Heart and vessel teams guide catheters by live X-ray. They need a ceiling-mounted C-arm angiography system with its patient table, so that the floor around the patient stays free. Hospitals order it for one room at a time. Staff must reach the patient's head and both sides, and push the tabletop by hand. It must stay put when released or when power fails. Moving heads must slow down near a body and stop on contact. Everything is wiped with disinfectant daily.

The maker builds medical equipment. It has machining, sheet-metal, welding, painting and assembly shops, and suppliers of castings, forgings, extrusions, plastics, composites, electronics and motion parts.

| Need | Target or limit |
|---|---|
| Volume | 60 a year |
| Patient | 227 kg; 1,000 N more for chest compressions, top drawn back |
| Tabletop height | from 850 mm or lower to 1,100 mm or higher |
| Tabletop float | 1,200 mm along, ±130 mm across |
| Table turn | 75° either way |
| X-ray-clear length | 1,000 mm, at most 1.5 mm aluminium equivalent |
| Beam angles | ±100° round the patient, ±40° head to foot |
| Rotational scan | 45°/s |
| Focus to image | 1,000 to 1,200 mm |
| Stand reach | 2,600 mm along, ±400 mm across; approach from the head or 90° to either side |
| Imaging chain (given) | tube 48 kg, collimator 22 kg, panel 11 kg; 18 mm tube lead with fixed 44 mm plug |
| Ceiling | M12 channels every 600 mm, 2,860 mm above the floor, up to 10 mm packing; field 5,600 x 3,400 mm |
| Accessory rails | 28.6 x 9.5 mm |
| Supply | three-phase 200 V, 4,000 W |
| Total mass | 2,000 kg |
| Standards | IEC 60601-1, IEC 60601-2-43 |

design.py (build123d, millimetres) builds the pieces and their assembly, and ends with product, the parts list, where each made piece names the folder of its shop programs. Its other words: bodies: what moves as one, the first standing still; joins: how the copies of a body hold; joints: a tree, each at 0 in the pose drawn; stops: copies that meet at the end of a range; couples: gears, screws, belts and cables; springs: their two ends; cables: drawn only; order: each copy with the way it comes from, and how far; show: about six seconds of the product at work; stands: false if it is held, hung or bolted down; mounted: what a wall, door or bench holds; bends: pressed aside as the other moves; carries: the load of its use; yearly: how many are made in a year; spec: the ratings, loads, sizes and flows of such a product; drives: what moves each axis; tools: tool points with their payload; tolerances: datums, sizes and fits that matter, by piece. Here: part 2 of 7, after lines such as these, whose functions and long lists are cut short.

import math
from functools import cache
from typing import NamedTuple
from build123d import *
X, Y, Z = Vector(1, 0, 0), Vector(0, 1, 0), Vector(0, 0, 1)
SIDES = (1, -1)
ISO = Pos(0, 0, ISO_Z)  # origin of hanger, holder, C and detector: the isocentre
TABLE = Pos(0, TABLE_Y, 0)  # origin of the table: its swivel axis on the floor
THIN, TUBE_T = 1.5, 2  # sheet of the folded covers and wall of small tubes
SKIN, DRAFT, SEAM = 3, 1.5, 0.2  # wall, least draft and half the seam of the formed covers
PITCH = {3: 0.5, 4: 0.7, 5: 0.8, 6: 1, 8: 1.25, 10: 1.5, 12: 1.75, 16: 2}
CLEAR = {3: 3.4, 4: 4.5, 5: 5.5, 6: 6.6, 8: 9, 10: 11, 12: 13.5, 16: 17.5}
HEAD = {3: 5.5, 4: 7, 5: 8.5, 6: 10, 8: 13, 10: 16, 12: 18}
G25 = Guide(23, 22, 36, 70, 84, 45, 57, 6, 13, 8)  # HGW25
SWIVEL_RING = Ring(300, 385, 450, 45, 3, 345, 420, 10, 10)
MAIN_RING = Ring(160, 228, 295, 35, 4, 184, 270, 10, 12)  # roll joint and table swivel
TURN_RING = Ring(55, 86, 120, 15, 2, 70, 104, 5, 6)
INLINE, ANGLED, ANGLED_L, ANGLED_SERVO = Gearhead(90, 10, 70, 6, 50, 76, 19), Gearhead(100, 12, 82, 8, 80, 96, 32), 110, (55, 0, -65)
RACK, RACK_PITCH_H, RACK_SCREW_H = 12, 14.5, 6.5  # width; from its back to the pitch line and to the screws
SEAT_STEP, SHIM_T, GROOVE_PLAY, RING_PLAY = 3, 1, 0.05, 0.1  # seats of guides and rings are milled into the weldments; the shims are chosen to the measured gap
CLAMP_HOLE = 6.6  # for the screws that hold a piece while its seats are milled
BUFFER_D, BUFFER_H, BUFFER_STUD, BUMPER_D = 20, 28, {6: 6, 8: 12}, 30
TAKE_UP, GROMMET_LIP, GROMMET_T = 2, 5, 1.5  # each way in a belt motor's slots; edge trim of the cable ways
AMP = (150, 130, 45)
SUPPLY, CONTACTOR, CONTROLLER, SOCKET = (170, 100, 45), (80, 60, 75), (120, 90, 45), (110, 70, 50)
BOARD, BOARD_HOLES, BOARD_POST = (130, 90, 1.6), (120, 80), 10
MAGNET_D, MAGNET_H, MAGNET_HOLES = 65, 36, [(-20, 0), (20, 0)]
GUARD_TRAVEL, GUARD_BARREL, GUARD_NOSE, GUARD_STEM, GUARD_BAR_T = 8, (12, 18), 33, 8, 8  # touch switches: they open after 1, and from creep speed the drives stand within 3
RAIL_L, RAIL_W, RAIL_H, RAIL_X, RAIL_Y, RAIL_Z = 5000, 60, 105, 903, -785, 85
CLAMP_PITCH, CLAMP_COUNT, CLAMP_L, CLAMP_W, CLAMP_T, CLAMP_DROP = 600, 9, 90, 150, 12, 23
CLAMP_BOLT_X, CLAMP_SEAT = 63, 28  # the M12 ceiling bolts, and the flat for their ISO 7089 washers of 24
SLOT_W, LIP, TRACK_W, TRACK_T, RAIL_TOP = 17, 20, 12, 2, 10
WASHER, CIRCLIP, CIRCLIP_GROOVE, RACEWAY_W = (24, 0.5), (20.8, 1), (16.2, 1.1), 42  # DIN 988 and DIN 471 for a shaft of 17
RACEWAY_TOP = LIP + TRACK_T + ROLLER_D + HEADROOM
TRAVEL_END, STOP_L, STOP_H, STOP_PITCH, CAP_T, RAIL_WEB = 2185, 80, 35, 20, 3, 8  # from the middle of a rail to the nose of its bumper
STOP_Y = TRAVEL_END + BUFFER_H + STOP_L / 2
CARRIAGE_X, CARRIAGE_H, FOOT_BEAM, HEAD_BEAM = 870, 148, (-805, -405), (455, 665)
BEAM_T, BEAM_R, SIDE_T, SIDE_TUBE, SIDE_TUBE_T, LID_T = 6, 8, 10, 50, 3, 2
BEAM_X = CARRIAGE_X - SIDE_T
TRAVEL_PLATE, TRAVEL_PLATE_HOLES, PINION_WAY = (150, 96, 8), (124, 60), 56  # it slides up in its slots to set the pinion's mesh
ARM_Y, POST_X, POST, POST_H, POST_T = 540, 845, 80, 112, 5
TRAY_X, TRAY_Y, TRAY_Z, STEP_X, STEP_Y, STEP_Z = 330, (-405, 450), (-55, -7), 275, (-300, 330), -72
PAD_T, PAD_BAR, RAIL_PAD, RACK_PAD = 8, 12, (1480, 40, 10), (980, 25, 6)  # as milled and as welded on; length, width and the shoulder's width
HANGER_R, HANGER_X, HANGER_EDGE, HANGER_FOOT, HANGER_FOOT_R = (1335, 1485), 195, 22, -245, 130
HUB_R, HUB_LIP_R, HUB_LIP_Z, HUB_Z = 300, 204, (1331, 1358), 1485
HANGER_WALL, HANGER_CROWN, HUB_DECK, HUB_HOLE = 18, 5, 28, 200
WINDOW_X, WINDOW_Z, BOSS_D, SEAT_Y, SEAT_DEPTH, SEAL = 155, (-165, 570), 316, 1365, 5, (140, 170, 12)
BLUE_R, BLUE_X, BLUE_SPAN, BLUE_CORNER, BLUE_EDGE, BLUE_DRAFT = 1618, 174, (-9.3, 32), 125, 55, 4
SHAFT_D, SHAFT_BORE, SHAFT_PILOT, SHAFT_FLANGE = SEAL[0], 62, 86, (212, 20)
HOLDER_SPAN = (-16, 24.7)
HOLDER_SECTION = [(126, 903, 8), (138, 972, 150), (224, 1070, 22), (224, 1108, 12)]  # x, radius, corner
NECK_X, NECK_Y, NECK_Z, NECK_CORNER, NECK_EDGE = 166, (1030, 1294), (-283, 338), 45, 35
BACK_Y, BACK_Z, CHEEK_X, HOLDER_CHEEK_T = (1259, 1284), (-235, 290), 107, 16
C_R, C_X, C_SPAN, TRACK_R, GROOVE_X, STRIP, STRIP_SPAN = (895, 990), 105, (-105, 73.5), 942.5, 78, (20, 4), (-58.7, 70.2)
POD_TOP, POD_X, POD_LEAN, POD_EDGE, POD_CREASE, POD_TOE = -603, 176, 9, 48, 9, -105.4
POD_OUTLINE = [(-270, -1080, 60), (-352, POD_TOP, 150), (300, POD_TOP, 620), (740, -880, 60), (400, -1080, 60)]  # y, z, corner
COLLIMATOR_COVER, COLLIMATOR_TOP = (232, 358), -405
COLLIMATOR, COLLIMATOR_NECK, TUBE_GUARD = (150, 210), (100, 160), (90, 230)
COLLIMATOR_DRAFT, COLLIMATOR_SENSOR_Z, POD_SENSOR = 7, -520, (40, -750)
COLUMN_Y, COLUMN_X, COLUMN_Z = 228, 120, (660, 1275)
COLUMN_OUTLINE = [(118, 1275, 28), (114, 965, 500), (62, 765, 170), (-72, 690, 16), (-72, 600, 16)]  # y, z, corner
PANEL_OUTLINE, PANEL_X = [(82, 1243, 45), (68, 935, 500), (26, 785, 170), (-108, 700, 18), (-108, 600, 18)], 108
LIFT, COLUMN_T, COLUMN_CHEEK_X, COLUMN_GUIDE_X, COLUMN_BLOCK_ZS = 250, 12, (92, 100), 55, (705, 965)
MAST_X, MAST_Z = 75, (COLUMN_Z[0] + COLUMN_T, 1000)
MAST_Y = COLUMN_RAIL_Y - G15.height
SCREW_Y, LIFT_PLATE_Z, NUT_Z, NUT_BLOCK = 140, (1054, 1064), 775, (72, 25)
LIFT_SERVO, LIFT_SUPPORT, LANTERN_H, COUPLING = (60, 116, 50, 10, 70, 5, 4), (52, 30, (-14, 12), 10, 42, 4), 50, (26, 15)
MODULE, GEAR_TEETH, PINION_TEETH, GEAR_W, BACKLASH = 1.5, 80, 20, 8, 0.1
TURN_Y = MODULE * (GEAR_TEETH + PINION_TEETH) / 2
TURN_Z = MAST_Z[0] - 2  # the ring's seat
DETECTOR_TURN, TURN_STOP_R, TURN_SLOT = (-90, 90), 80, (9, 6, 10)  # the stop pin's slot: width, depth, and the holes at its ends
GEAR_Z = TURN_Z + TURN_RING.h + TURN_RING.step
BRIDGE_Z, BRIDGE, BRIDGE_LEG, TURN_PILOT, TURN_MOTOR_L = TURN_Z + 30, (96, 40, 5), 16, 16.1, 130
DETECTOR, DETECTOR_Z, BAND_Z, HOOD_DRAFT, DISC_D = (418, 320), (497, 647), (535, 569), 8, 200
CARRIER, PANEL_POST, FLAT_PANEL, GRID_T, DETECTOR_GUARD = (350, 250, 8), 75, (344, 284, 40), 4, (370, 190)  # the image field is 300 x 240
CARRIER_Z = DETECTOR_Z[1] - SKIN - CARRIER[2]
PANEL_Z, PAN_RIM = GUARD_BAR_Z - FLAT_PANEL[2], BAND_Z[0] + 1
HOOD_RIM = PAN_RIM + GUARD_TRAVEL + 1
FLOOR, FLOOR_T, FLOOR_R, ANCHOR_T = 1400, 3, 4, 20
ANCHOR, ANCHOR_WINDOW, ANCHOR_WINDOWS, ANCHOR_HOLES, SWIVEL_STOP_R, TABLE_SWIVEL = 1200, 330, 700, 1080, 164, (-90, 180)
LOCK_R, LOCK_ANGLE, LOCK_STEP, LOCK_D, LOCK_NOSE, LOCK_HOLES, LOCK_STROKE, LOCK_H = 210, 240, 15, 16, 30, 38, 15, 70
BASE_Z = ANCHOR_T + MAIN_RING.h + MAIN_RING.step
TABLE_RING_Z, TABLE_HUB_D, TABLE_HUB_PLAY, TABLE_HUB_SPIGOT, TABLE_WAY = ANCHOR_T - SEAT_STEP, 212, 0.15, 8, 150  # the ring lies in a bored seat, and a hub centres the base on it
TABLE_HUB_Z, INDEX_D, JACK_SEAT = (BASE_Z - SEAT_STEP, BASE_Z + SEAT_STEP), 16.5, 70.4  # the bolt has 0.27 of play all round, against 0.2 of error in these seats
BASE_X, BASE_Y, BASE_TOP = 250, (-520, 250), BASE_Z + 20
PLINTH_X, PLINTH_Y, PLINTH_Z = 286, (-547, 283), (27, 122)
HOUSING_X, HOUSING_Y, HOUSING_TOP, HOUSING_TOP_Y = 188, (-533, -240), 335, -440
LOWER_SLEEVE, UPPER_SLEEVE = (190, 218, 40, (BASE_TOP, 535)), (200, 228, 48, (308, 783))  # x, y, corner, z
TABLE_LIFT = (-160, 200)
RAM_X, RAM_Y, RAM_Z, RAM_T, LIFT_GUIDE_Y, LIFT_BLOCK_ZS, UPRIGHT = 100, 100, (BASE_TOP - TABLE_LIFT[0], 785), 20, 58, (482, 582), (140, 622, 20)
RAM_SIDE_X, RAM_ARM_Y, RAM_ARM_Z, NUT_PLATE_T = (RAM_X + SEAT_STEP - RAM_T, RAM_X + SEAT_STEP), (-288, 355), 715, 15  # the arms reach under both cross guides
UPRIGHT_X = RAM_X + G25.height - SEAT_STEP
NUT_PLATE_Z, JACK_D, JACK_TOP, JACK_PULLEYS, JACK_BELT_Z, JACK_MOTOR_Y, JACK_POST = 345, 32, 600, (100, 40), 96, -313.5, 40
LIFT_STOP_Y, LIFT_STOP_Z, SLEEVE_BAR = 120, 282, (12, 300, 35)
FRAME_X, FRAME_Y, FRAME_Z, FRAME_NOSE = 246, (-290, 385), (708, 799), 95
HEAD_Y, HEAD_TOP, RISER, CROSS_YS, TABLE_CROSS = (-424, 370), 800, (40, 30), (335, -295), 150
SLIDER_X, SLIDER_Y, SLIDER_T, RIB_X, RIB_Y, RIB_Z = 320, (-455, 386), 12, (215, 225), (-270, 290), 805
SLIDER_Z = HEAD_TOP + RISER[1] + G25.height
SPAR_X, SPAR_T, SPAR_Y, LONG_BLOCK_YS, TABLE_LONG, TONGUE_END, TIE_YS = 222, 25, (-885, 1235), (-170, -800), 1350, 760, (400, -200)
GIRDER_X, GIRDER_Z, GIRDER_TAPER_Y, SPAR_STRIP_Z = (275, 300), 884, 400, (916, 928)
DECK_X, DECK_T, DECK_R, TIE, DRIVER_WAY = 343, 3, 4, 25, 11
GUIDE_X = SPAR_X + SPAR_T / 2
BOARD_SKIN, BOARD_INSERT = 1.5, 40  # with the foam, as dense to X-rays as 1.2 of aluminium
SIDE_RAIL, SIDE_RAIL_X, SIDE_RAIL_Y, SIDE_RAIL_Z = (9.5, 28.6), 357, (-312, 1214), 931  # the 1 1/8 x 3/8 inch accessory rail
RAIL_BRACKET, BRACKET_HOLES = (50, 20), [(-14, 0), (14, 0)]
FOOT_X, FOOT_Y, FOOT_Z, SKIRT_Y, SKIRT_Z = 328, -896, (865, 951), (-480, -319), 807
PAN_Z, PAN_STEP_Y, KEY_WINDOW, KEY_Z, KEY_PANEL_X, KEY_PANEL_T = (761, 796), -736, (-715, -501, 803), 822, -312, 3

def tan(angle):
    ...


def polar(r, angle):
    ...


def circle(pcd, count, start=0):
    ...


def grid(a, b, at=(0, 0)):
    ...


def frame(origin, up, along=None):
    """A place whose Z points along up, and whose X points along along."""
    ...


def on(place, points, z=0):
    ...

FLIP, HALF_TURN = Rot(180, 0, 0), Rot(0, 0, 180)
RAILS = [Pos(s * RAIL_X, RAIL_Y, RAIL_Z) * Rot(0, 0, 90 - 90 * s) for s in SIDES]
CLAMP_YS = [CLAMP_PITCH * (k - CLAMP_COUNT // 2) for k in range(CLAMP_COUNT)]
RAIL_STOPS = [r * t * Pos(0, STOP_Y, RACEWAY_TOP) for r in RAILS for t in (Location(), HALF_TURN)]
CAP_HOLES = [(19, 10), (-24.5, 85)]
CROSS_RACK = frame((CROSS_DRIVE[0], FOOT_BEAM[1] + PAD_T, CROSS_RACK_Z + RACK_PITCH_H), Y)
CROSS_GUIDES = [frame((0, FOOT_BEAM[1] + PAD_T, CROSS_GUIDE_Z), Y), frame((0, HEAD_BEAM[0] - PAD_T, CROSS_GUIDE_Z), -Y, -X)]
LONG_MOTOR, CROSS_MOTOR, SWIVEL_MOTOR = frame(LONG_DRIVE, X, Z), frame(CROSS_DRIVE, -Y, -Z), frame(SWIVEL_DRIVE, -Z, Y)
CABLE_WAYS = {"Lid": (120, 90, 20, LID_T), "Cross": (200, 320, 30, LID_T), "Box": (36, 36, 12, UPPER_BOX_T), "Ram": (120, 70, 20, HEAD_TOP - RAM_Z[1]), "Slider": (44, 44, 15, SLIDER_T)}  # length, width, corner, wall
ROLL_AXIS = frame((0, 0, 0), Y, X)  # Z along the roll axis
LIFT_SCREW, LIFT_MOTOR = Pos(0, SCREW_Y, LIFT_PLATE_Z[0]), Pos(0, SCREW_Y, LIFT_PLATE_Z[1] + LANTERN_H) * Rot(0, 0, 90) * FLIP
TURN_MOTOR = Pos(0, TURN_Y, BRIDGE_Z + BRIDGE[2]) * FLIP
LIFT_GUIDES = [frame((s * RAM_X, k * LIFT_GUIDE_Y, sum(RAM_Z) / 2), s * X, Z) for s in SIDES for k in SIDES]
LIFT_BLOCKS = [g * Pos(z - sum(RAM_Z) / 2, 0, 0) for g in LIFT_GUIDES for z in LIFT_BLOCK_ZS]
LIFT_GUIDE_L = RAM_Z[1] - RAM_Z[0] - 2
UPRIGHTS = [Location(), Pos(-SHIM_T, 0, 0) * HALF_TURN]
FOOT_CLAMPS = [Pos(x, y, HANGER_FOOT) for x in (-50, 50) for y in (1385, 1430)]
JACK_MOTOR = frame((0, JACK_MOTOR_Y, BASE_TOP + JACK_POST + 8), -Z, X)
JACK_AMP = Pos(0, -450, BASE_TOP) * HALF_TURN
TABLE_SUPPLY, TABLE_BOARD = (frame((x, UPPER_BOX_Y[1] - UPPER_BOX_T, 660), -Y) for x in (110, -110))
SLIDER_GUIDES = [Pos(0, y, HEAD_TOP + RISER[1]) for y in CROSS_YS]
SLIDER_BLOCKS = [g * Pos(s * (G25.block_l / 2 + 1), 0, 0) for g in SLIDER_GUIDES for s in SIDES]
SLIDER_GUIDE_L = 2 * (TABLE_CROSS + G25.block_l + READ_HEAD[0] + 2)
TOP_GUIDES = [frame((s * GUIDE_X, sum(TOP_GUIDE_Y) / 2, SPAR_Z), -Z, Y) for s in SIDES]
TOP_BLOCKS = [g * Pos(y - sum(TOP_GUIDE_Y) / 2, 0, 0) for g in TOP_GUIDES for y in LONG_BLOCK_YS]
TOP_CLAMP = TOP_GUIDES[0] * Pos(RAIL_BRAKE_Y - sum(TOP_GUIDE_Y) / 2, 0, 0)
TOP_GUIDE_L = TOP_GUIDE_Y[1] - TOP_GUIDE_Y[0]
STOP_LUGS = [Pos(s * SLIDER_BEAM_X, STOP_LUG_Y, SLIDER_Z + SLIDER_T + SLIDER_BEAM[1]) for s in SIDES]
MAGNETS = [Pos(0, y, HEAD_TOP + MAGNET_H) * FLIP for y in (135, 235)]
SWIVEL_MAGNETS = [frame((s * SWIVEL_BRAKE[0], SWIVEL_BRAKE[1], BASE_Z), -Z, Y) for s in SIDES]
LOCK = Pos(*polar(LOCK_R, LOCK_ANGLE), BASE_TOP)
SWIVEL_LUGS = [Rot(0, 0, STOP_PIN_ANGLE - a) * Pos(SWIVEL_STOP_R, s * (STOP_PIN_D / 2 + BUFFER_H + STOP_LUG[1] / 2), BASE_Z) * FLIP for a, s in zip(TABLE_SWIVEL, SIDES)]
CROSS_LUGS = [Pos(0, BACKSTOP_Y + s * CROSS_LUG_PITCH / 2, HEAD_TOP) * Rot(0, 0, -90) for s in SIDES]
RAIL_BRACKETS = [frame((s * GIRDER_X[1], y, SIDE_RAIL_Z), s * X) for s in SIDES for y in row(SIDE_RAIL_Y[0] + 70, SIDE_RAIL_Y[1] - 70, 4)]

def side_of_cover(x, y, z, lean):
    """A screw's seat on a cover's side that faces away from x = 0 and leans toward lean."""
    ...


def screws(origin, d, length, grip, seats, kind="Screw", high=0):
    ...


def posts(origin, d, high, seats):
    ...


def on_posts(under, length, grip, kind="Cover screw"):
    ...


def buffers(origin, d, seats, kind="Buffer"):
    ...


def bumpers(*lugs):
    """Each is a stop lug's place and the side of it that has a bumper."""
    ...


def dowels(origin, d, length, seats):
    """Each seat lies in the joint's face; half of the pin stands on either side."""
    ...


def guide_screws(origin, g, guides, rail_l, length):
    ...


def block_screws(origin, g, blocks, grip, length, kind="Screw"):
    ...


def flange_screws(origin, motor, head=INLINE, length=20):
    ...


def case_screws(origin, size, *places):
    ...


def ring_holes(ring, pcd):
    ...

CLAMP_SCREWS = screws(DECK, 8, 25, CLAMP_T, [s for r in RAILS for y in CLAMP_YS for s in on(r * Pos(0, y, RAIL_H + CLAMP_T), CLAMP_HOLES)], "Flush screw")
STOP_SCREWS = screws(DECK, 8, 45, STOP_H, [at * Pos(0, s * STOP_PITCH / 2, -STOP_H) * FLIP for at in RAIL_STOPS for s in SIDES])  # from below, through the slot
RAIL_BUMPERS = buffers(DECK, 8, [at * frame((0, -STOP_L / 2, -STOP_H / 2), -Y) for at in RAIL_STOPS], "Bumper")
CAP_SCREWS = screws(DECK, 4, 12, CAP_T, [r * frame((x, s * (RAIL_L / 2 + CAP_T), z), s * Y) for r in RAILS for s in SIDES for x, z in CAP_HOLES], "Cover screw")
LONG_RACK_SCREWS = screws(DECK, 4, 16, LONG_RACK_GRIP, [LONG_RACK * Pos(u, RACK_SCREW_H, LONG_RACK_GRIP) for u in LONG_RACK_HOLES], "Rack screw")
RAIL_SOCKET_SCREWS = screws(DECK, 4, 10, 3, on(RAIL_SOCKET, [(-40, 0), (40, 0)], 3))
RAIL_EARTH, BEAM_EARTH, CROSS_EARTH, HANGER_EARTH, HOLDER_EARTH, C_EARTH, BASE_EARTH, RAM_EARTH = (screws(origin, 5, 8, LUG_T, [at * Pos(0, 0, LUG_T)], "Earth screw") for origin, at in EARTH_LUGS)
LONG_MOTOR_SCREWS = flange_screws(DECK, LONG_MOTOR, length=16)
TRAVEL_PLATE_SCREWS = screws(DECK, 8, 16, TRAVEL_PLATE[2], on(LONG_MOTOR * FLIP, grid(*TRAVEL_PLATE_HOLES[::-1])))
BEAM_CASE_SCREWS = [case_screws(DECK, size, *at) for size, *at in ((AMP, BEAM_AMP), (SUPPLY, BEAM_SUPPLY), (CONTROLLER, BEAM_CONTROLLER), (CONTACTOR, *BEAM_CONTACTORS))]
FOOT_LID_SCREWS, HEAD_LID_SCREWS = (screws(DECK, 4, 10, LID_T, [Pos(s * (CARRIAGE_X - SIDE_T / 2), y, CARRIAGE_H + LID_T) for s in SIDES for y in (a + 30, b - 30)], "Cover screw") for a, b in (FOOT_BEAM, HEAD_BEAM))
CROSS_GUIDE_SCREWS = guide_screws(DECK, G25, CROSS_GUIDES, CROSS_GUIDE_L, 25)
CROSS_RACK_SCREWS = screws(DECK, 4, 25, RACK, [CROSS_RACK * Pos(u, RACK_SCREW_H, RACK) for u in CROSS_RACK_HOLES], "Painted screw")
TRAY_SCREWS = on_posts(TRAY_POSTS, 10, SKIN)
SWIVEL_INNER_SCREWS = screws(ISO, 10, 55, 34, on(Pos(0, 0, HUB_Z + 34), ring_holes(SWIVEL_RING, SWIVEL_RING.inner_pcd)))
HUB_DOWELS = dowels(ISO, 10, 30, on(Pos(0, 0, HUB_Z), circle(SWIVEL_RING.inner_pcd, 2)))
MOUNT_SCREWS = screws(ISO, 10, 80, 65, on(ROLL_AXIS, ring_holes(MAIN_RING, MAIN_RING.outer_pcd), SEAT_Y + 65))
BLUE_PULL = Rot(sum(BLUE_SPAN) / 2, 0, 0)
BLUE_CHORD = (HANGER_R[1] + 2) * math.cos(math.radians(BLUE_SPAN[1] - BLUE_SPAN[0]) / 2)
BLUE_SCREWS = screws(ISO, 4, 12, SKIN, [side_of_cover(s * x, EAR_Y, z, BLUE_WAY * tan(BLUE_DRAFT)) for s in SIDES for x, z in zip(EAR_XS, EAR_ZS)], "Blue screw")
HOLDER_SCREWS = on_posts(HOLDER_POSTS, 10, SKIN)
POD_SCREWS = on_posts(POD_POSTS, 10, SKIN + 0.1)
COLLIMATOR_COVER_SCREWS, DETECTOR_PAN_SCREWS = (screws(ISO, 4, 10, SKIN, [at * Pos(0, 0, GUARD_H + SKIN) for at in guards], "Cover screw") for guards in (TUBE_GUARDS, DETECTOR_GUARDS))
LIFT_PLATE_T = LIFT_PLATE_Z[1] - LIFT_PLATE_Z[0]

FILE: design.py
LIFT_MOTOR_SCREWS = screws(ISO, LIFT_SERVO[5], 70, LIFT_PLATE_T + LANTERN_H, on(LIFT_MOTOR, circle(LIFT_SERVO[4], 4, 45), LIFT_PLATE_T + LANTERN_H))
NUT_SCREWS = screws(ISO, 4, 16, 8, on(Pos(0, SCREW_Y, NUT_Z + 8), circle(33, 4, 45)))
NUT_BLOCK_L = MAST_Y - COLUMN_T - SCREW_Y + 23
NUT_BLOCK_SCREWS = screws(ISO, 6, 70, NUT_BLOCK_L, on(frame((0, SCREW_Y - 23, NUT_Z - NUT_BLOCK[1] / 2), -Y), [(-27, 0), (27, 0)]))
TURN_OUTER_SCREWS = screws(ISO, 5, 16, 9, on(Pos(0, 0, TURN_Z + 9), ring_holes(TURN_RING, TURN_RING.outer_pcd)))
GEAR_SCREWS = screws(ISO, 5, 35, GEAR_W + TURN_RING.h, on(Pos(0, 0, GEAR_Z + GEAR_W), ring_holes(TURN_RING, TURN_RING.inner_pcd)))
TURN_STOP_PIN = screws(ISO, 8, 16, 0, [Pos(0, -TURN_STOP_R, COLUMN_Z[0] + TURN_SLOT[1] - 17)], "Dowel")  # it stands in the hub's disc, and ends 1 below the slot's floor
BRIDGE_H = BRIDGE_Z + BRIDGE[2] - MAST_Z[0]
BRIDGE_DOWELS = dowels(ISO, 4, 20, [Pos(s * (BRIDGE[0] - BRIDGE_LEG) / 2, TURN_Y - 10, MAST_Z[0]) for s in SIDES])
BRIDGE_SCREWS = screws(ISO, 4, 40, BRIDGE_H, [Pos(s * (BRIDGE[0] - BRIDGE_LEG) / 2, TURN_Y + 8, MAST_Z[0] + BRIDGE_H) for s in SIDES])
TURN_MOTOR_SCREWS = screws(ISO, 3, 10, BRIDGE[2], on(TURN_MOTOR, [(-14, 0), (14, 0)], BRIDGE[2]), "Flush screw")
CARRIER_SCREWS = screws(ISO, 6, 20, CARRIER[2], on(Pos(0, 0, CARRIER_Z) * FLIP, circle(104, 4, 45)))
HOOD_SCREWS = screws(ISO, 4, 10, SKIN, on(Pos(0, 0, DETECTOR_Z[1]), grid(260, 190)), "Cover screw")
PANEL_HOLES, GRID_HOLES = (grid(FLAT_PANEL[0] - 22, b) for b in (226, 120))  # in the border, outside the image field
PANEL_POSTS = posts(ISO, 6, PANEL_POST, on(Pos(0, 0, CARRIER_Z) * FLIP, PANEL_HOLES))
PANEL_SCREWS = on_posts(PANEL_POSTS, 50, 30 + GUARD_BAR_T, "Screw")
GRID_SCREWS = screws(ISO, 4, 12, GRID_T, on(Pos(0, 0, PANEL_Z - GRID_T) * FLIP, GRID_HOLES), "Flush screw")
COLUMN_SCREWS = screws(ISO, 4, 12, SKIN, [side_of_cover(s * (COLUMN_X - COLUMN_T / 2 * tan(DRAFT)), COLUMN_Y - COLUMN_T / 2, z, -Y * tan(DRAFT)) for s in SIDES for z in (700, 1230)], "Cover screw")
FLOOR_SCREWS = screws(TABLE, 5, 16, FLOOR_T, on(Pos(0, 0, ANCHOR_T + FLOOR_T), circle(2 * SWIVEL_STOP_R, 4)), "Button screw")
TABLE_OUTER_SCREWS = screws(TABLE, 10, 40, 24, on(Pos(0, 0, TABLE_RING_Z + 24), ring_holes(MAIN_RING, MAIN_RING.outer_pcd)))
TABLE_INNER_SCREWS = screws(TABLE, 10, 45, BASE_TOP - TABLE_HUB_Z[0], on(Pos(0, 0, BASE_TOP), ring_holes(MAIN_RING, MAIN_RING.inner_pcd)), "Flush screw")
SWIVEL_BUMPERS = bumpers(*zip(SWIVEL_LUGS, SIDES))
LOCK_SCREWS = screws(TABLE, 6, 16, 6, on(LOCK, grid(LOCK_HOLES, LOCK_HOLES), 6))
SWIVEL_MAGNET_SCREWS = screws(TABLE, 5, 30, BASE_TOP - BASE_Z, [s for at in SWIVEL_MAGNETS for s in on(at * FLIP, MAGNET_HOLES, BASE_TOP - BASE_Z)], "Flush screw")
JACK_SUPPORT_SCREWS = screws(TABLE, 6, 16, 6, on(Pos(0, 0, BASE_TOP + 6), circle(84, 4, 45)))
JACK_NUT_SCREWS = screws(TABLE, 6, 25, NUT_PLATE_T, on(Pos(0, 0, NUT_PLATE_Z + NUT_PLATE_T), circle(66, 4, 45)))
JACK_POSTS = posts(TABLE, 8, JACK_POST, on(Pos(0, JACK_MOTOR_Y, BASE_TOP), grid(150, 80)))
JACK_PLATE_SCREWS = on_posts(JACK_POSTS, 20, 8, "Screw")
JACK_MOTOR_SCREWS = flange_screws(TABLE, JACK_MOTOR)
JACK_AMP_SCREWS = case_screws(TABLE, AMP, JACK_AMP)
LIFT_GUIDE_SCREWS = guide_screws(TABLE, G25, LIFT_GUIDES, LIFT_GUIDE_L, 25)
LIFT_BLOCK_SCREWS = [block_screws(TABLE, G25, blocks, UPRIGHT[2] - SEAT_STEP + shim, 30) for blocks, shim in ((LIFT_BLOCKS[:4], 0), (LIFT_BLOCKS[4:], SHIM_T))]
RAM_BUFFERS = buffers(TABLE, 6, [frame((s * RAM_SIDE_X[1], LIFT_STOP_Y, LIFT_STOP_Z), s * X) for s in SIDES])
UPRIGHT_BUFFERS = buffers(TABLE, 6, [at * frame((UPRIGHT_X, s * LIFT_STOP_Y, LIFT_STOP_Z + TABLE_LIFT[1] + BUFFER_D), -X) for at, s in zip(UPRIGHTS, SIDES)])
SLEEVE_BARS = [Pos(s * (x - THIN - SLEEVE_BAR[0] / 2), 0, z) for x, z in ((LOWER_SLEEVE[0], BASE_TOP + SLEEVE_BAR[2] / 2), (UPPER_SLEEVE[0], RAM_Z[1] - SLEEVE_BAR[2] / 2)) for s in SIDES]
LOWER_SLEEVE_SCREWS, UPPER_SLEEVE_SCREWS = (screws(TABLE, 4, 10, THIN, [b * frame((s * (SLEEVE_BAR[0] / 2 + THIN), k * 120, 0), s * X) for b, s in zip(bars, SIDES) for k in SIDES], "Cover screw") for bars in (SLEEVE_BARS[:2], SLEEVE_BARS[2:]))
PLINTH_POSTS = posts(TABLE, 4, 40, on(Pos(0, -130, BASE_TOP), grid(450, 660)))
PLINTH_SCREWS = on_posts(PLINTH_POSTS, 10, SKIN)
HOUSING_POSTS = posts(TABLE, 4, HOUSING_TOP - SKIN - BASE_TOP - JACK_POST - 8, on(JACK_MOTOR * FLIP, [(-100, 0), (100, 0)]))
HOUSING_SCREWS = on_posts(HOUSING_POSTS, 10, SKIN)
HEAD_SCREWS = screws(TABLE, 10, 35, HEAD_TOP - RAM_Z[1], [Pos(s * sum(RAM_SIDE_X) / 2, y, HEAD_TOP) for s in SIDES for y in (-255, -220, -110, 0, 110, 290)], "Flush screw")
EDGE_Z = (RAM_Z[1] + HEAD_TOP) / 2
FRAME_SCREWS = screws(TABLE, 4, 12, SKIN, [side_of_cover(s * (FRAME_X - (FRAME_Z[1] - EDGE_Z) * tan(DRAFT)), y, EDGE_Z, -Z * tan(DRAFT)) for s in SIDES for y in (-250, 265)], "Cover screw")
HEAD_X = FRAME_X - SKIN - 0.4
UPPER_BOX_SCREWS = screws(TABLE, 4, 12, THIN, [frame((s * (HEAD_X + THIN), y, EDGE_Z), s * X) for s in SIDES for y in (-400, -320)], "Cover screw")
TABLE_SUPPLY_SCREWS = case_screws(TABLE, SUPPLY, TABLE_SUPPLY)
TABLE_BOARD_POSTS = posts(TABLE, 3, BOARD_POST, on(TABLE_BOARD, grid(*BOARD_HOLES)))
TABLE_BOARD_SCREWS = on_posts(TABLE_BOARD_POSTS, 6, BOARD[2], "Screw")
RISER_X = FRAME_X + 3
RAIL_HOOD_SCREWS = screws(TABLE, 4, 10, THIN, [frame((s * (RISER_X + THIN), CROSS_YS[0], HEAD_TOP + RISER[1] / 2), s * X) for s in SIDES], "Cover screw")
SLIDER_GUIDE_SCREWS = guide_screws(TABLE, G25, SLIDER_GUIDES, SLIDER_GUIDE_L, 20)
SLIDER_BLOCK_SCREWS = block_screws(TABLE, G25, SLIDER_BLOCKS, SLIDER_T, 25)
CROSS_BUMPERS = bumpers(*((at, s) for at in CROSS_LUGS for s in SIDES))
RIB_SCREWS = screws(TABLE, 5, 20, SLIDER_T, [Pos(s * sum(RIB_X) / 2, y, SLIDER_Z + SLIDER_T) for s in SIDES for y in (-60, 240)], "Flush screw")
SLIDER_MAGNET_POSTS = posts(TABLE, 5, SLIDER_Z - HEAD_TOP - MAGNET_H, [s for at in MAGNETS for s in on(at * FLIP, MAGNET_HOLES)])
SLIDER_MAGNET_SCREWS = on_posts(SLIDER_MAGNET_POSTS, 20, SLIDER_T, "Screw")
TOP_GUIDE_SCREWS = guide_screws(TABLE, G25, TOP_GUIDES, TOP_GUIDE_L, 25)
TOP_BLOCK_SCREWS = block_screws(TABLE, G25, TOP_BLOCKS + [TOP_CLAMP], SLIDER_T, 25, "Flush screw")
TOP_BUMPERS = bumpers(*((at, s) for at in STOP_LUGS for s in SIDES))
BOARD_SCREWS = screws(TABLE, 10, 55, SPAR_T + BOARD_SKIN, [frame((s * (SPAR_X + SPAR_T), y, 947), s * X) for s in SIDES for y in (800, 930, 1060, 1200)])
DECK_POSTS = posts(TABLE, 4, DECK_X - DECK_T - GIRDER_X[1], [frame((s * GIRDER_X[1], y, SIDE_RAIL_Z), s * X) for s in SIDES for y in (-150, 450, 1000)])
DECK_SCREWS = on_posts(DECK_POSTS, 10, DECK_T)  # behind the accessory rails: deck and top cover lift off as one lid, and bare the board's screws
SIDE_RAIL_GRIP = SIDE_RAIL_X + SIDE_RAIL[0] - GIRDER_X[1]
SIDE_RAIL_SCREWS = screws(TABLE, 8, 80, SIDE_RAIL_GRIP, [s for at in RAIL_BRACKETS for s in on(at, BRACKET_HOLES, SIDE_RAIL_GRIP)], "Bright screw")
FOOT_LID_TOP_SCREWS = screws(TABLE, 4, 10, THIN, [Pos(s * GUIDE_X, y, FOOT_Z[1]) for s in SIDES for y in (-385, -865)], "Grey screw")
PAN_POSTS = [posts(TABLE, 4, GIRDER_Z - z - SKIN, [Pos(s * sum(GIRDER_X) / 2, y, GIRDER_Z) * FLIP for s in SIDES]) for y, z in zip((-503, -835), PAN_Z)]
PAN_SCREWS = [on_posts(p, 10, SKIN) for p in PAN_POSTS]
KEY_PANEL_SCREWS = screws(TABLE, 3, 6, SKIN, [Pos(KEY_PANEL_X + 22, y, PAN_Z[0]) * FLIP for y in (-690, -525)], "Cover screw")


# ---------------------------------------------------------------- features used inside a BuildPart

LOW = (Align.CENTER, Align.CENTER, Align.MIN)
ADD, CUT, KEEP = Mode.ADD, Mode.SUBTRACT, Mode.INTERSECT


def both(half):
    return -half, half


FAR, RUN_ON = both(3000), 15


def block(xs, ys, zs, mode=ADD):
    with Locations((sum(xs) / 2, sum(ys) / 2, sum(zs) / 2)):
        Box(abs(xs[1] - xs[0]), abs(ys[1] - ys[0]), abs(zs[1] - zs[0]), mode=mode)


def rod(d, zs, places=(Location(),), mode=ADD):
    """A cylinder between two heights of each place."""
    with Locations(*[p * Pos(0, 0, min(zs)) for p in places]):
        Cylinder(d / 2, abs(zs[1] - zs[0]), align=LOW, mode=mode)


def outline(points):
    """A flat face through (u, v) or (u, v, corner radius)."""
    with BuildSketch(mode=Mode.PRIVATE) as sketch:
        Polygon(*[p[:2] for p in points], align=None)
        for u, v, *r in points:
            if r and r[0]:
                fillet(sketch.vertices().sort_by_distance((u, v, 0))[0], r[0])
    face = sketch.sketch.face()
    return face if face.normal_at().Z > 0 else -face


def rounded(us, vs, r):
    return outline([(us[0], vs[0], r), (us[1], vs[0], r), (us[1], vs[1], r), (us[0], vs[1], r)])


def shrunk(face, by):
    inner = Face(face.outer_wire().offset_2d(-by, Kind.INTERSECTION)) if by else face
    return inner if inner.normal_at().Z > 0 else -inner


def prism(face, axis, span, mode=ADD):
    """Extrudes a face drawn in (y, z), (x, z) or (x, y) along the axis "x", "y" or "z"."""
    plane, way = {"x": (Plane.YZ, X), "y": (Plane.XZ, Y), "z": (Plane.XY, Z)}[axis]
    extrude(Pos(way * min(span)) * (plane * face), amount=abs(span[1] - span[0]), dir=way, mode=mode)


def turned(points, place=Location(), mode=ADD):
    """Revolves (radius, height) points about the Z of a place."""
    revolve(place * (Plane.XZ * outline(points)), Axis(place.position, Plane(place).z_dir), mode=mode)


def ring_profile(bore, d, length):
    return [(bore / 2, 0), (d / 2, 0), (d / 2, length), (bore / 2, length)]


def arc_of(face, span, mode=ADD):
    """Revolves a face drawn in (x, radius) about the slide axis."""
    revolve(Rot(span[0], 0, 0) * face, Axis.X, span[1] - span[0], mode=mode)


def seats_in(group, place):
    return [place.inverse() * s for s in group.seats]


def clearance_holes(*groups, place=Location(), sink=0):
    """Through holes for screws, with the countersink of a flush screw, or a counterbore that is sink deep."""
    for g in groups:
        r = CLEAR[g.d] / 2
        if g.kind in ("Flush screw", "Bright screw", "Painted screw"):
            top = [(1.12 * g.d, 1), (1.12 * g.d, 0), (r, r - 1.12 * g.d)]
        else:
            top = [(HEAD[g.d] / 2 + 0.5, sink + 1), (HEAD[g.d] / 2 + 0.5, 0), (r, 0)] if sink else [(r, 2)]
        cut_with([(0, top[0][1]), *top, (r, -g.grip - 1), (0, -g.grip - 1)], seats_in(g, place))

def dowel_holes(*groups, place=Location()):
    """Reamed holes that end 2 past each end of the pin."""
    for g in groups:
        r, point = g.d / 2, g.d / 2 / tan(59)
        cut_with([(0, g.length + 2 + point), (r, g.length + 2), (r, -2), (0, -2 - point)], seats_in(g, place))


def slots(width, depth, seats, turn=0):
    """Slots in which a motor slides to tension its belt or to set its mesh."""
    with BuildSketch(mode=Mode.PRIVATE) as slot:
        SlotCenterToCenter(2 * TAKE_UP, width, rotation=turn)
    tool = Solid.extrude(Pos(0, 0, 1) * slot.sketch.face(), -Z * (depth + 2))
    add([s * tool for s in seats], mode=CUT)


def way_outline(kind, grow=0):
    length, width, corner, _ = CABLE_WAYS[kind]
    return rounded(both(length / 2 + grow), both(width / 2 + grow), corner + grow)


def cable_ways(kind, places):
    for at in places:
        extrude(at * way_outline(kind), amount=2 * CABLE_WAYS[kind][3], both=True, mode=CUT)


def tapped_holes(*groups, place=Location(), wall=0):
    """Threads for screws: through a wall, or blind with the tap drill's run-out and point."""
    for g in groups:
        blind_threads(g.d, wall or g.length - g.grip + 1.5 * PITCH[g.d], [s * Pos(0, 0, -g.grip) for s in seats_in(g, place)], bool(wall))


def blind_threads(d, depth, seats, through=False):
    core, end = (d - PITCH[d]) / 2, depth + 2 * PITCH[d]
    floor = [(d / 2, -depth - 1), (0, -depth - 1)] if through else [(d / 2, -depth), (core, -depth), (core, -end), (0, -end - core / tan(59))]
    cut_with([(0, 1), (d / 2, 1), *floor], seats)


def cut_with(profile, seats):
    tool = Solid.revolve(Plane.XZ * outline(profile), 360, Axis.Z)
    add([s * tool for s in seats], mode=CUT)


def tray(us, vs, t, r, walls, place=Location()):
    """Folded sheet with its underside on the place: walls gives the height of the flange at u0, u1, v0 and v1, or 0."""
    inset = [(r + t) * bool(h) for h in walls]
    flat = [(us[0] + inset[0], us[1] - inset[1]), (vs[0] + inset[2], vs[1] - inset[3])]
    parts = [Solid.make_box(flat[0][1] - flat[0][0], flat[1][1] - flat[1][0], t, Plane((flat[0][0], flat[1][0], 0)))]
    for k, h in enumerate(walls):
        if h:
            out, run = (X, Y)[k // 2] * (k % 2 * 2 - 1), (Y, X)[k // 2]
            root, (a, b) = (X, Y)[k // 2] * flat[k // 2][k % 2], flat[1 - k // 2]
            strip = Face(Wire.make_polygon([root + run * a, root + run * b, root + run * b + Z * t, root + run * a + Z * t]))
            parts.append(Solid.revolve(strip, 90, Axis(root + Z * (r + t), out.cross(Z))))
            a, b = (v + s * (r - 0.3) * bool(walls[2 - k // 2 * 2 + j]) for j, (v, s) in enumerate(((a, -1), (b, 1))))
            foot = root + Z * (r + t) + out * r
            parts.append(Solid.extrude(Face(Wire.make_polygon([foot + run * a, foot + run * b, foot + run * b + out * t, foot + run * a + out * t])), Z * (h - r - t)))
    add([place * p for p in parts])


def tub(us, vs, zs, corner, edge, draft=DRAFT, wall=0):
    """The body of a formed cover with its rim at zs[0] and its crown at zs[1]; with wall, the room inside it. It runs on past the rim."""
    way = math.copysign(1, zs[1] - zs[0])
    grow = RUN_ON * tan(draft) - wall / math.cos(math.radians(draft))
    with BuildPart(mode=Mode.PRIVATE) as body:
        base = rounded((us[0] - grow, us[1] + grow), (vs[0] - grow, vs[1] + grow), corner + grow)
        extrude(Pos(0, 0, zs[0] - way * RUN_ON) * (base if way > 0 else -base), amount=abs(zs[1] - zs[0]) + RUN_ON - wall, taper=draft)
        if edge:
            fillet(body.faces().sort_by(Axis.Z)[-1 if way > 0 else 0].edges(), edge - wall)
    return body.part


def hollow(shape, xs=FAR, ys=FAR, zs=FAR):
    """A formed shell, trimmed to a box: shape(0) less shape(SKIN)."""
    add(shape(0))
    block(xs, ys, zs, KEEP)
    add(shape(SKIN), mode=CUT)


# ---------------------------------------------------------------- sculpted bodies

@cache
def hanger_shape(wall):
    """The hanger's arc and its bowl-shaped hub; with wall, the room inside them."""
    (r0, r1), x, crown = HANGER_R, HANGER_X + 10, HANGER_CROWN
    top = HUB_Z - (HUB_DECK if wall else 0)
    with BuildPart() as body:
        inner, outer = r0 + wall, r1 - wall
        section = outline([(0, inner, 300), (x, inner + crown), (x, outer - crown), (0, outer, 300), (-x, outer - crown), (-x, inner + crown)])
        arc_of(section, (-13, 87 if wall else 90))
        prism(shrunk(outline([(0, HANGER_FOOT - 2, 240), (HANGER_X, HANGER_FOOT + 4, HANGER_FOOT_R), (HANGER_X, 2000), (-HANGER_X, 2000), (-HANGER_X, HANGER_FOOT + 4, HANGER_FOOT_R)]), wall), "y", FAR, KEEP)
        rim = body.faces().filter_by(lambda f: f.geom_type in (GeomType.CONE, GeomType.TORUS))
        fillet([e for f in rim for e in f.edges() if abs((e @ 0.5).X) > HANGER_X - wall - 1 or (e @ 0.5).Z < 0], HANGER_EDGE - wall)
        block(FAR, FAR, (top - 8, 2000), CUT)
        with BuildPart():
            with BuildSketch(Plane.XZ):
                with BuildLine():
                    low, lip, rim = HUB_LIP_Z[0] + wall, (HUB_LIP_R - wall, HUB_LIP_Z[1] + wall / 2), (HUB_R - 2.2 * wall, top)
                    Polyline(rim, (0, top), (0, low - 2), (lip[0] - 10, low - 2), (lip[0], low + 8), lip)
                    RadiusArc(lip, rim, -260)
                make_face()
            revolve(axis=Axis.Z)
            prism(outline([(0, low, 300), (x, low + crown), (x, 0), (-x, 0), (-x, low + crown)]), "y", FAR, CUT)
    return body.part


@cache
def hanger_window(reach):
    """The service window in the hanger's back, out to the radius reach."""
    with BuildPart() as body:
        prism(rounded(both(WINDOW_X), WINDOW_Z, 60), "y", (1000, 2000))
        arc_of(rounded(both(300), (HANGER_R[1] - 60, reach), 0), (-20, 40), KEEP)
    return body.part


@cache
def hanger_room():
    with BuildPart() as body:
        add(hanger_shape(HANGER_WALL))
        rod(BOSS_D, (1200, SEAT_Y + SEAT_DEPTH), [ROLL_AXIS], CUT)
    return body.part


@cache
def blue_shape(wall):
    """Drawn with its pull along Z and its chord at z = 0."""
    half = BLUE_CHORD * tan((BLUE_SPAN[1] - BLUE_SPAN[0]) / 2)
    with BuildPart() as body:
        add(tub(both(BLUE_X), both(half), (0, 300), BLUE_CORNER, 0, BLUE_DRAFT, wall))
        rod(2 * (BLUE_R - wall), FAR, [frame((0, 0, -BLUE_CHORD), X, Y) * Rot(0, 0, 180)], KEEP)
        fillet(body.faces().sort_by(Axis.Z)[-1].edges(), BLUE_EDGE - wall)
    return body.part


BLUE = BLUE_PULL * frame((0, BLUE_CHORD, 0), Y)
BLUE_RIM_R = HANGER_R[1] - 1.5


def drafted_side(angle, out, wall):
    """The plane of a sector's end: it leans in by DRAFT toward +X. out is +1 at the upper end."""
    way = Vector(0, *polar(1, angle + 90)) * out
    return Plane(-way * wall, z_dir=way + X * tan(DRAFT))


@cache
def holder_sector(wall):
    """The right half of the holder's flared sector."""
    first, last = HOLDER_SECTION[0], HOLDER_SECTION[-1]
    section = outline([(-25, first[1] - (first[0] + 25) * tan(DRAFT)), *HOLDER_SECTION, (-25, last[1] + (last[0] + 25) * tan(DRAFT))])
    with BuildPart() as body:
        arc_of(shrunk(section, wall), (HOLDER_SPAN[0] - 3, HOLDER_SPAN[1] + 3))
        for angle, out in zip(HOLDER_SPAN, (-1, 1)):
            end = drafted_side(angle, out, wall)
            split(bisect_by=end, keep=Keep.BOTTOM)
            fillet([e for e in body.edges() if all(abs(end.to_local_coords(e @ t).Z) < 0.01 for t in (0, 0.5, 1)) and (e @ 0.5).X > 0], 6 - wall)
    return body.part


@cache
def holder_shape(wall):
    """The sector and the neck behind it."""
    body = holder_sector(wall) + Plane.YZ * tub(NECK_Y, NECK_Z, (0, NECK_X), NECK_CORNER, NECK_EDGE, wall=wall)
    return body if wall else body.fillet(2, creases(body))


HOLDER_CROWN = frame((HOLDER_SECTION[-1][0], 0, 0), -X, Y)  # Z points from the crown to the rim


def holder_notches():
    """Outline, and height above the crown, of the ways for the C and for the roll shaft."""
    crown, shaft = HOLDER_SECTION[-1][0], SHAFT_D / 2 + 3
    return [(Face(Wire.make_circle(C_R[1] + 24)), crown - C_X - 3), (rounded((BACK_Y[0], 1400), both(shaft), 0), crown - shaft)]


def notch(crown, notches):
    for face, floor in notches:
        extrude(crown * Pos(0, 0, floor) * face, amount=400, mode=CUT)


@cache
def pod_shape(wall):
    """The right half of the tube cover: a crowned pod that lies in the C, with a toe over the C's end."""
    with BuildPart() as body:
        rim, inset = Plane.YZ.offset(-RUN_ON), wall - RUN_ON * tan(DRAFT)
        extrude(rim * shrunk(outline(POD_OUTLINE), inset), amount=215, taper=DRAFT)
        side = Plane(Vector(POD_X - wall / math.cos(math.radians(POD_LEAN)), 0, POD_TOP), z_dir=X - Z * tan(POD_LEAN))
        split(bisect_by=side, keep=Keep.BOTTOM)
        fillet(body.faces().filter_by(lambda f: f.geom_type == GeomType.PLANE and f.normal_at().X > 0.9).edges(), POD_EDGE - wall)
        with BuildSketch(mode=Mode.PRIVATE) as inside_c:
            with BuildLine():
                r0, r1 = C_R[0] - 2, C_R[1] + 2
                CenterArc((0, 0), r0, POD_TOE, 70)
                CenterArc((0, 0), r1, POD_TOE - 20, 20)
                Line(polar(r0, POD_TOE), polar(r1, POD_TOE))
                Polyline(polar(r1, POD_TOE - 20), (0, -300), polar(r0, POD_TOE + 70))
            make_face()
            for r in (r0, r1):
                fillet(inside_c.vertices().sort_by_distance((*polar(r, POD_TOE), 0))[0], 18 if r == r1 else 12)
        extrude(rim * shrunk(inside_c.sketch.face(), inset), amount=200, taper=DRAFT, mode=KEEP)
        fillet(creases(body.part), POD_CREASE - wall)
    return body.part


def creases(solid):
    """The sharp edges of a half shell's body, without those of its rim."""
    def sharp(edge):
        normals = [f.normal_at(edge @ 0.5) for f in solid.faces() if any(edge.is_same(e) for e in f.edges())]
        return normals[0].dot(normals[-1]) < 0.95
    return [e for e in solid.edges() if (e @ 0.5).X > 0.1 - RUN_ON and sharp(e)]


POD_CROWN = frame((POD_X, 0, POD_TOP), Z * tan(POD_LEAN) - X, Y)


def pod_notches():
    """The ways for the cradle, the collimator and the stop button's 22 mm stem."""
    return [(rounded((-200, 310), (200, 360), 0), 22.5), (rounded(both(COLLIMATOR[1] / 2 + 20), (-30, 60), 0), 94), (rounded((-400, -265), (302, 325), 0), 117)]


@cache
def column_shape(wall):
    """The column's cheeks and its raised front panel, both sweeping forward into the nose."""
    with BuildPart() as body:
        for points, x, draft, edge in ((COLUMN_OUTLINE, COLUMN_X, DRAFT, 10), (PANEL_OUTLINE, PANEL_X, 3.5, 16)):
            back, nose = COLUMN_Y + 40, -150
            with BuildPart() as slab:
                prism(shrunk(outline([(back, points[0][1] + (back - COLUMN_Y) * tan(DRAFT), 20), (points[0][0], points[0][1] - (COLUMN_Y - points[0][0]) * tan(DRAFT), points[0][2]), *points[1:], (back, 600, 20)]), wall), "x", (0, 200))
                prism(outline([(s * (x - wall + (y - COLUMN_Y) * tan(draft)), y) for s, y in ((1, nose), (1, back + 5), (-1, back + 5), (-1, nose))]), "z", FAR, KEEP)
                fillet(slab.faces().sort_by(Axis.X)[-1].edges(), edge - wall)
                mirror(about=Plane.YZ)
    return body.part


@cache
def housing_shape(wall):
    """The table's motor housing, with its bowed back."""
    with BuildPart() as body:
        z0 = PLINTH_Z[1]
        with BuildSketch(mode=Mode.PRIVATE) as side:
            with BuildLine():
                Polyline((HOUSING_TOP_Y - 8, HOUSING_TOP), (HOUSING_Y[1] - 10, HOUSING_TOP), (HOUSING_Y[1] + 1, z0 - 20), (HOUSING_Y[0] - 3, z0 - 20))
                RadiusArc((HOUSING_Y[0] - 3, z0 - 20), (HOUSING_TOP_Y - 8, HOUSING_TOP), 560)
            make_face()
        prism(shrunk(side.sketch.face(), wall), "x", both(300))
        prism(shrunk(outline([(s * (HOUSING_X - (z - z0) * tan(5)), z) for s, z in ((1, 0), (1, 500), (-1, 500), (-1, 0))]), wall), "y", FAR, KEEP)
        fillet([e for e in body.edges() if abs((e @ 1).Z - (e @ 0).Z) > 100], 42 - wall)
        fillet(body.faces().sort_by(Axis.Z)[-1].edges(), 28 - wall)
    return body.part


@cache
def frame_shape(wall):
    """The cover under the table's slides, with its rounded nose."""
    with BuildPart() as body:
        y1, (z0, z1) = FRAME_Y[1], FRAME_Z
        side = outline([(FRAME_Y[0] - 40, z0, 20), (y1 - FRAME_NOSE / 2, z0, FRAME_NOSE), (y1 - 1, z0 + 58, 30), (y1 + 1, z1 + 50, 12), (FRAME_Y[0] - 40, z1 + 50, 20)])
        prism(shrunk(side, wall), "x", both(300))
        prism(outline([(s * (FRAME_X - wall + (z - z1) * tan(DRAFT)), z) for s, z in ((1, 600), (1, 900), (-1, 900), (-1, 600))]), "y", FAR, KEEP)
        fillet(body.faces().filter_by(lambda f: abs(f.normal_at().X) > 0.9).edges(), 8 - wall)
    return body.part


def tray_shape(wall):
    return tub(both(TRAY_X), TRAY_Y, TRAY_Z[::-1], 40, 14, wall=wall) + tub(both(STEP_X), STEP_Y, (TRAY_Z[0] + 10, STEP_Z), 60, 8, 5, wall)


def collimator_shape(wall):
    with BuildPart() as body:
        grow = RUN_ON * tan(COLLIMATOR_DRAFT) - wall / math.cos(math.radians(COLLIMATOR_DRAFT))
        with BuildSketch(Plane.XY.offset(POD_TOP - 14)):
            Rectangle(*(side + 2 * grow for side in COLLIMATOR_COVER))
        extrude(amount=COLLIMATOR_TOP - POD_TOP + 14 - wall, taper=COLLIMATOR_DRAFT)
        fillet(body.edges().filter_by(lambda e: (e @ 0.5).Z > POD_TOP), 38 - wall)
    return body.part


HOOD = (DETECTOR[0] / 2 - 4, DETECTOR[1] / 2 - 4)
BUMPER_LEAD = frame((-120, 26 * tan(HOOD_DRAFT) - HOOD[1], BAND_Z[0] + 26), Y)


def hood_shape(wall):
    return tub(both(HOOD[0]), both(HOOD[1]), (BAND_Z[0], DETECTOR_Z[1]), 30, 10, HOOD_DRAFT, wall)


def detector_pan_shape(wall):
    return tub(both(HOOD[0] - 1), both(HOOD[1] - 1), (PAN_RIM, DETECTOR_Z[0]), 29, 6, wall=wall)


def plinth_shape(wall):
    return tub(both(PLINTH_X), PLINTH_Y, PLINTH_Z, 45, 10, 8, wall)


def foot_pan_shape(wall):
    rim, front = FOOT_Z[0] - 1, SKIRT_Y[0] - 1
    return tub(both(FOOT_X - 1), (FOOT_Y + 2, front - 20), (rim, PAN_Z[1]), 10, 6, wall=wall) + tub(both(FOOT_X - 1), (PAN_STEP_Y, front), (rim, PAN_Z[0]), 10, 6, wall=wall)



@cache
def make_hanger():
    with BuildPart() as part:
        add(hanger_shape(0))
        add(hanger_room(), mode=CUT)
        add(hanger_window(HANGER_R[1] + 20), mode=CUT)
        rod(HUB_HOLE, (HUB_Z - 40, HUB_Z + 1), mode=CUT)
        rod(SEAL[1], (1300, SEAT_Y + 10), [ROLL_AXIS], CUT)
        rod(MAIN_RING.d + RING_PLAY, (SEAT_Y, SEAT_Y + 10), [ROLL_AXIS], CUT)  # seat of the roll ring
        rod(CLAMP_HOLE, both(30), FOOT_CLAMPS, CUT)
        dowel_holes(HUB_DOWELS)
        tapped_holes(MOUNT_SCREWS)
        tapped_holes(SWIVEL_INNER_SCREWS, wall=HUB_DECK)
    return part.part


@cache
def make_blue_cover():
    with BuildPart() as part:
        hollow(blue_shape, zs=(0, 500))
        rod(2 * BLUE_RIM_R, FAR, [frame((0, 0, -BLUE_CHORD), X, Y) * Rot(0, 0, 180)], CUT)
        clearance_holes(BLUE_SCREWS, place=BLUE)
    return part.part


def mirrored(shape):
    with BuildPart() as part:
        add(shape.mirror(Plane.YZ))
    return part.part


@cache
def make_holder_cover_right():
    with BuildPart() as part:
        hollow(holder_shape, (SEAM, 500))
        notch(HOLDER_CROWN, holder_notches())
        clearance_holes(HOLDER_SCREWS)
    return part.part


def make_holder_cover_left():
    return mirrored(make_holder_cover_right())


STOP_BUTTON_Z, STOP_BUTTON_D = -893, 38


@cache
def make_tube_cover_right():
    """Drawn with its crown square to X."""
    with BuildPart() as shell:
        hollow(pod_shape, (SEAM, 500))
        notch(POD_CROWN, pod_notches())
        clearance_holes(POD_SCREWS)
    with BuildPart() as part:
        add(Rot(0, -POD_LEAN, 0) * shell.part)
    return part.part


def make_tube_cover_left():
    return mirrored(make_tube_cover_right())


@cache
def make_collimator_cover():
    with BuildPart() as part:
        hollow(collimator_shape, zs=(POD_TOP + GUARD_TRAVEL + 1, 0))
        clearance_holes(COLLIMATOR_COVER_SCREWS)
    return part.part


@cache
def make_column_cover():
    with BuildPart() as part:
        hollow(column_shape, ys=(-200, COLUMN_Y), zs=(COLUMN_Z[0], 1400))
        clearance_holes(COLUMN_SCREWS)
    return part.part


HUB_PILOT_D, TRAY_HOLE = 124, SWIVEL_RING.d + 6


@cache
def make_detector_hood():
    with BuildPart() as part:
        hollow(hood_shape, zs=(HOOD_RIM, 1000))
        rod(HUB_PILOT_D + 2, (DETECTOR_Z[1] - 10, DETECTOR_Z[1] + 10), mode=CUT)
        rod(5, (-10, 10), [BUMPER_LEAD], CUT)
        clearance_holes(HOOD_SCREWS)
    return part.part


@cache
def make_detector_pan():
    with BuildPart() as part:
        hollow(detector_pan_shape, zs=(0, PAN_RIM))
        clearance_holes(DETECTOR_PAN_SCREWS)
    return part.part


@cache
def make_carriage_tray():
    with BuildPart() as part:
        hollow(tray_shape, zs=(-200, TRAY_Z[1]))
        rod(TRAY_HOLE, (-100, 0), mode=CUT)
        clearance_holes(TRAY_SCREWS)
    return part.part


def plinth_openings():
    x, y, r, _ = LOWER_SLEEVE
    return [rounded(both(x + 2), both(y + 2), r + 2), rounded(both(HOUSING_X - 12), (HOUSING_Y[0] + 12, HOUSING_Y[1] - 10), 26)]


@cache
def make_plinth():
    with BuildPart() as part:
        hollow(plinth_shape, zs=(PLINTH_Z[0], 500))
        for opening in plinth_openings():
            prism(opening, "z", (PLINTH_Z[1] - 10, PLINTH_Z[1] + 10), CUT)
        clearance_holes(PLINTH_SCREWS)
    return part.part


@cache
def make_motor_housing():
    with BuildPart() as part:
        hollow(housing_shape, zs=(PLINTH_Z[1] + 0.5, 500))
        clearance_holes(HOUSING_SCREWS)
    return part.part


def frame_opening():
    x, y, r, _ = UPPER_SLEEVE
    return rounded(both(x + 2), (FRAME_Y[0] - 80, y + 2), r + 2)


@cache
def make_frame_cover():
    with BuildPart() as part:
        hollow(frame_shape, ys=(FRAME_Y[0], 500), zs=(600, FRAME_Z[1]))
        prism(frame_opening(), "z", (FRAME_Z[0] - 10, FRAME_Z[0] + 10), CUT)
        clearance_holes(FRAME_SCREWS)
    return part.part


PAN_CROWN = Pos(0, 0, PAN_Z[0])


def pan_notches():
    """The window for the keys."""
    return [(rounded((-FOOT_X - 30, -FOOT_X + 30), KEY_WINDOW[:2], 0), KEY_WINDOW[2] - PAN_Z[0])]


@cache
def make_foot_pan():
    with BuildPart() as part:
        hollow(foot_pan_shape, zs=(0, FOOT_Z[0] - 1))
        notch(PAN_CROWN, pan_notches())
        clearance_holes(*PAN_SCREWS, KEY_PANEL_SCREWS)
    return part.part


# ---------------------------------------------------------------- ceiling rails

def rail_outline():
    """The rail seen from its end, x outward: the outer face is hollowed."""
    w = RAIL_W / 2
    return [(w, 0), (w, 12), (w - 3, 32), (w - 4, 50), (w - 3, 68), (w, 88), (w, RAIL_H), (-w, RAIL_H)]


def rail_section():
    w, way, slot = RAIL_W / 2, RACEWAY_W / 2, SLOT_W / 2
    raceway = [(-slot, 0), (-slot, LIP), (-way, LIP), (-way, RACEWAY_TOP), (way, RACEWAY_TOP), (way, LIP), (slot, LIP), (slot, 0)]
    void = [(-18, RACEWAY_TOP + RAIL_WEB), (19, RACEWAY_TOP + RAIL_WEB), (19, RAIL_H - RAIL_TOP), (-18, RAIL_H - RAIL_TOP)]
    return [*rail_outline(), (-w, RACK), (RACK - w, RACK), (RACK - w, 0), *raceway], void


def first(group, count):
    return group._replace(seats=group.seats[:count])


@cache
def make_rail():
    with BuildPart() as part:
        outer, void = rail_section()
        prism(outline(outer), "y", both(RAIL_L / 2))
        prism(outline(void), "y", both(RAIL_L / 2), CUT)
        tapped_holes(first(CLAMP_SCREWS, 2 * CLAMP_COUNT), place=RAILS[0], wall=RAIL_TOP)
        tapped_holes(first(STOP_SCREWS, 4), place=RAILS[0], wall=RAIL_WEB)
        tapped_holes(first(CAP_SCREWS, 4), place=RAILS[0])
        tapped_holes(LONG_RACK_SCREWS, place=RAILS[0], wall=RAIL_W / 2 - RACK - SLOT_W / 2)
        tapped_holes(RAIL_SOCKET_SCREWS, RAIL_EARTH, place=RAILS[0], wall=12)
    return part.part


def clamp_section():
    half = [(CLAMP_W / 2, CLAMP_T), (CLAMP_W / 2, 0), (CLAMP_BOLT_X - CLAMP_SEAT / 2, 0), (RAIL_W / 2 + 11, -7), (RAIL_W / 2 + 4, -CLAMP_DROP), (RAIL_W / 2 + 0.3, -CLAMP_DROP), (RAIL_W / 2 + 0.3, 0)]
    return [*half, *((-x, z) for x, z in half[::-1])]


@cache
def make_rail_clamp():
    with BuildPart() as part:
        prism(outline(clamp_section()), "y", both(CLAMP_L / 2))
        clearance_holes(first(CLAMP_SCREWS, 2), place=RAILS[0] * Pos(0, CLAMP_YS[0], RAIL_H))
        rod(CLEAR[12], (-1, CLAMP_T + 1), [Pos(s * CLAMP_BOLT_X, 0, 0) for s in SIDES], CUT)  # M12 bolts of the ceiling channels
    return part.part


@cache
def make_rail_track():
    with BuildPart() as part:
        block(both(TRACK_W / 2), both(STOP_Y - STOP_L / 2), (0, TRACK_T))
    return part.part


@cache
def make_rail_stop():
    """It carries the bumper that a trolley meets at the end of the long travel"""
    with BuildPart() as part:
        block(both(20), both(STOP_L / 2), (-STOP_H, 0))
        clearance_holes(first(STOP_SCREWS, 2), place=RAIL_STOPS[0])
        tapped_holes(first(RAIL_BUMPERS, 1), place=RAIL_STOPS[0])
    return part.part


@cache
def make_rail_cap():
    with BuildPart() as part:
        prism(outline([*rail_outline(), (-RAIL_W / 2, 0)]), "y", both(CAP_T / 2))
        rod(CLEAR[4], both(CAP_T), [frame((x, 0, z), Y) for x, z in CAP_HOLES], CUT)
    return part.part


# ---------------------------------------------------------------- long carriage

@cache
def make_foot_beam():
    with BuildPart() as part:
        tray(both(BEAM_X), FOOT_BEAM, BEAM_T, BEAM_R, (0, 0, CARRIAGE_H, CARRIAGE_H))
        tapped_holes(*BEAM_CASE_SCREWS, BEAM_EARTH, wall=BEAM_T)
        tapped_holes(CROSS_GUIDE_SCREWS, CROSS_RACK_SCREWS, wall=PAD_T + BEAM_T)
    return part.part


@cache
def make_head_beam():
    with BuildPart() as part:
        tray(both(BEAM_X), HEAD_BEAM, BEAM_T, BEAM_R, (0, 0, CARRIAGE_H, CARRIAGE_H))
        tapped_holes(CROSS_GUIDE_SCREWS, wall=PAD_T + BEAM_T)
        rod(40, (-1, BEAM_T + 1), [Pos(POST_X - 15, ARM_Y, 0)], CUT)
    return part.part


def pad(size, shoulder, out):
    """A flat bar whose seat lies on z = 0; the shoulder stands at y = shoulder, on the side out."""
    length, width, land = size
    block(both(length / 2), (shoulder + out * land, shoulder + out * (land - width)), (-PAD_T, PAD_BAR - PAD_T))
    block(FAR, (shoulder, shoulder - out * width), (0, PAD_BAR), CUT)


@cache
def make_rail_pad():
    """Both pads are milled in one setting of the welded carriage; the guide rail rests on the shoulder"""
    with BuildPart() as part:
        pad(RAIL_PAD, G25.rail_w / 2, 1)
        tapped_holes(CROSS_GUIDE_SCREWS, place=CROSS_GUIDES[0], wall=PAD_T)
    return part.part


@cache
def make_rack_pad():
    with BuildPart() as part:
        pad(RACK_PAD, 0, -1)
        tapped_holes(CROSS_RACK_SCREWS, place=CROSS_RACK, wall=PAD_T)
    return part.part


@cache
def make_guide_shim():
    with BuildPart() as part:
        block(both(G25.block_l / 2 - 10), both(G25.block_w / 2 - 0.5), (0, SHIM_T))
        rod(CLEAR[G25.block_screw], FAR, on(Location(), grid(G25.along, G25.across)), CUT)
    return part.part


@cache
def make_side_plate():
    """The right side, which carries the travel drive."""
    with BuildPart() as part:
        block((BEAM_X, CARRIAGE_X), (FOOT_BEAM[0], HEAD_BEAM[1]), (0, CARRIAGE_H))
        rod(PINION_WAY, FAR, [LONG_MOTOR], CUT)
        tapped_holes(TRAVEL_PLATE_SCREWS, wall=SIDE_T)
        tapped_holes(FOOT_LID_SCREWS, HEAD_LID_SCREWS)
    return part.part


@cache
def make_travel_motor_plate():
    with BuildPart() as part:
        length, high, thick = TRAVEL_PLATE
        extrude(LONG_MOTOR * rounded(both(high / 2), both(length / 2), 8), amount=thick, dir=X)
        rod(INLINE.pilot + 0.4, FAR, [LONG_MOTOR], CUT)
        slots(CLEAR[8], thick, TRAVEL_PLATE_SCREWS.seats)
        tapped_holes(LONG_MOTOR_SCREWS, wall=thick)
    return part.part


@cache
def make_plain_side_plate():
    with BuildPart() as part:
        block((-CARRIAGE_X, -BEAM_X), (FOOT_BEAM[0], HEAD_BEAM[1]), (0, CARRIAGE_H))
        tapped_holes(FOOT_LID_SCREWS, HEAD_LID_SCREWS)
    return part.part


def box_tube(side, wall, axis, span):
    prism(rounded(both(side / 2), both(side / 2), 2 * wall), axis, span)
    prism(rounded(both(side / 2 - wall), both(side / 2 - wall), wall), axis, span, CUT)
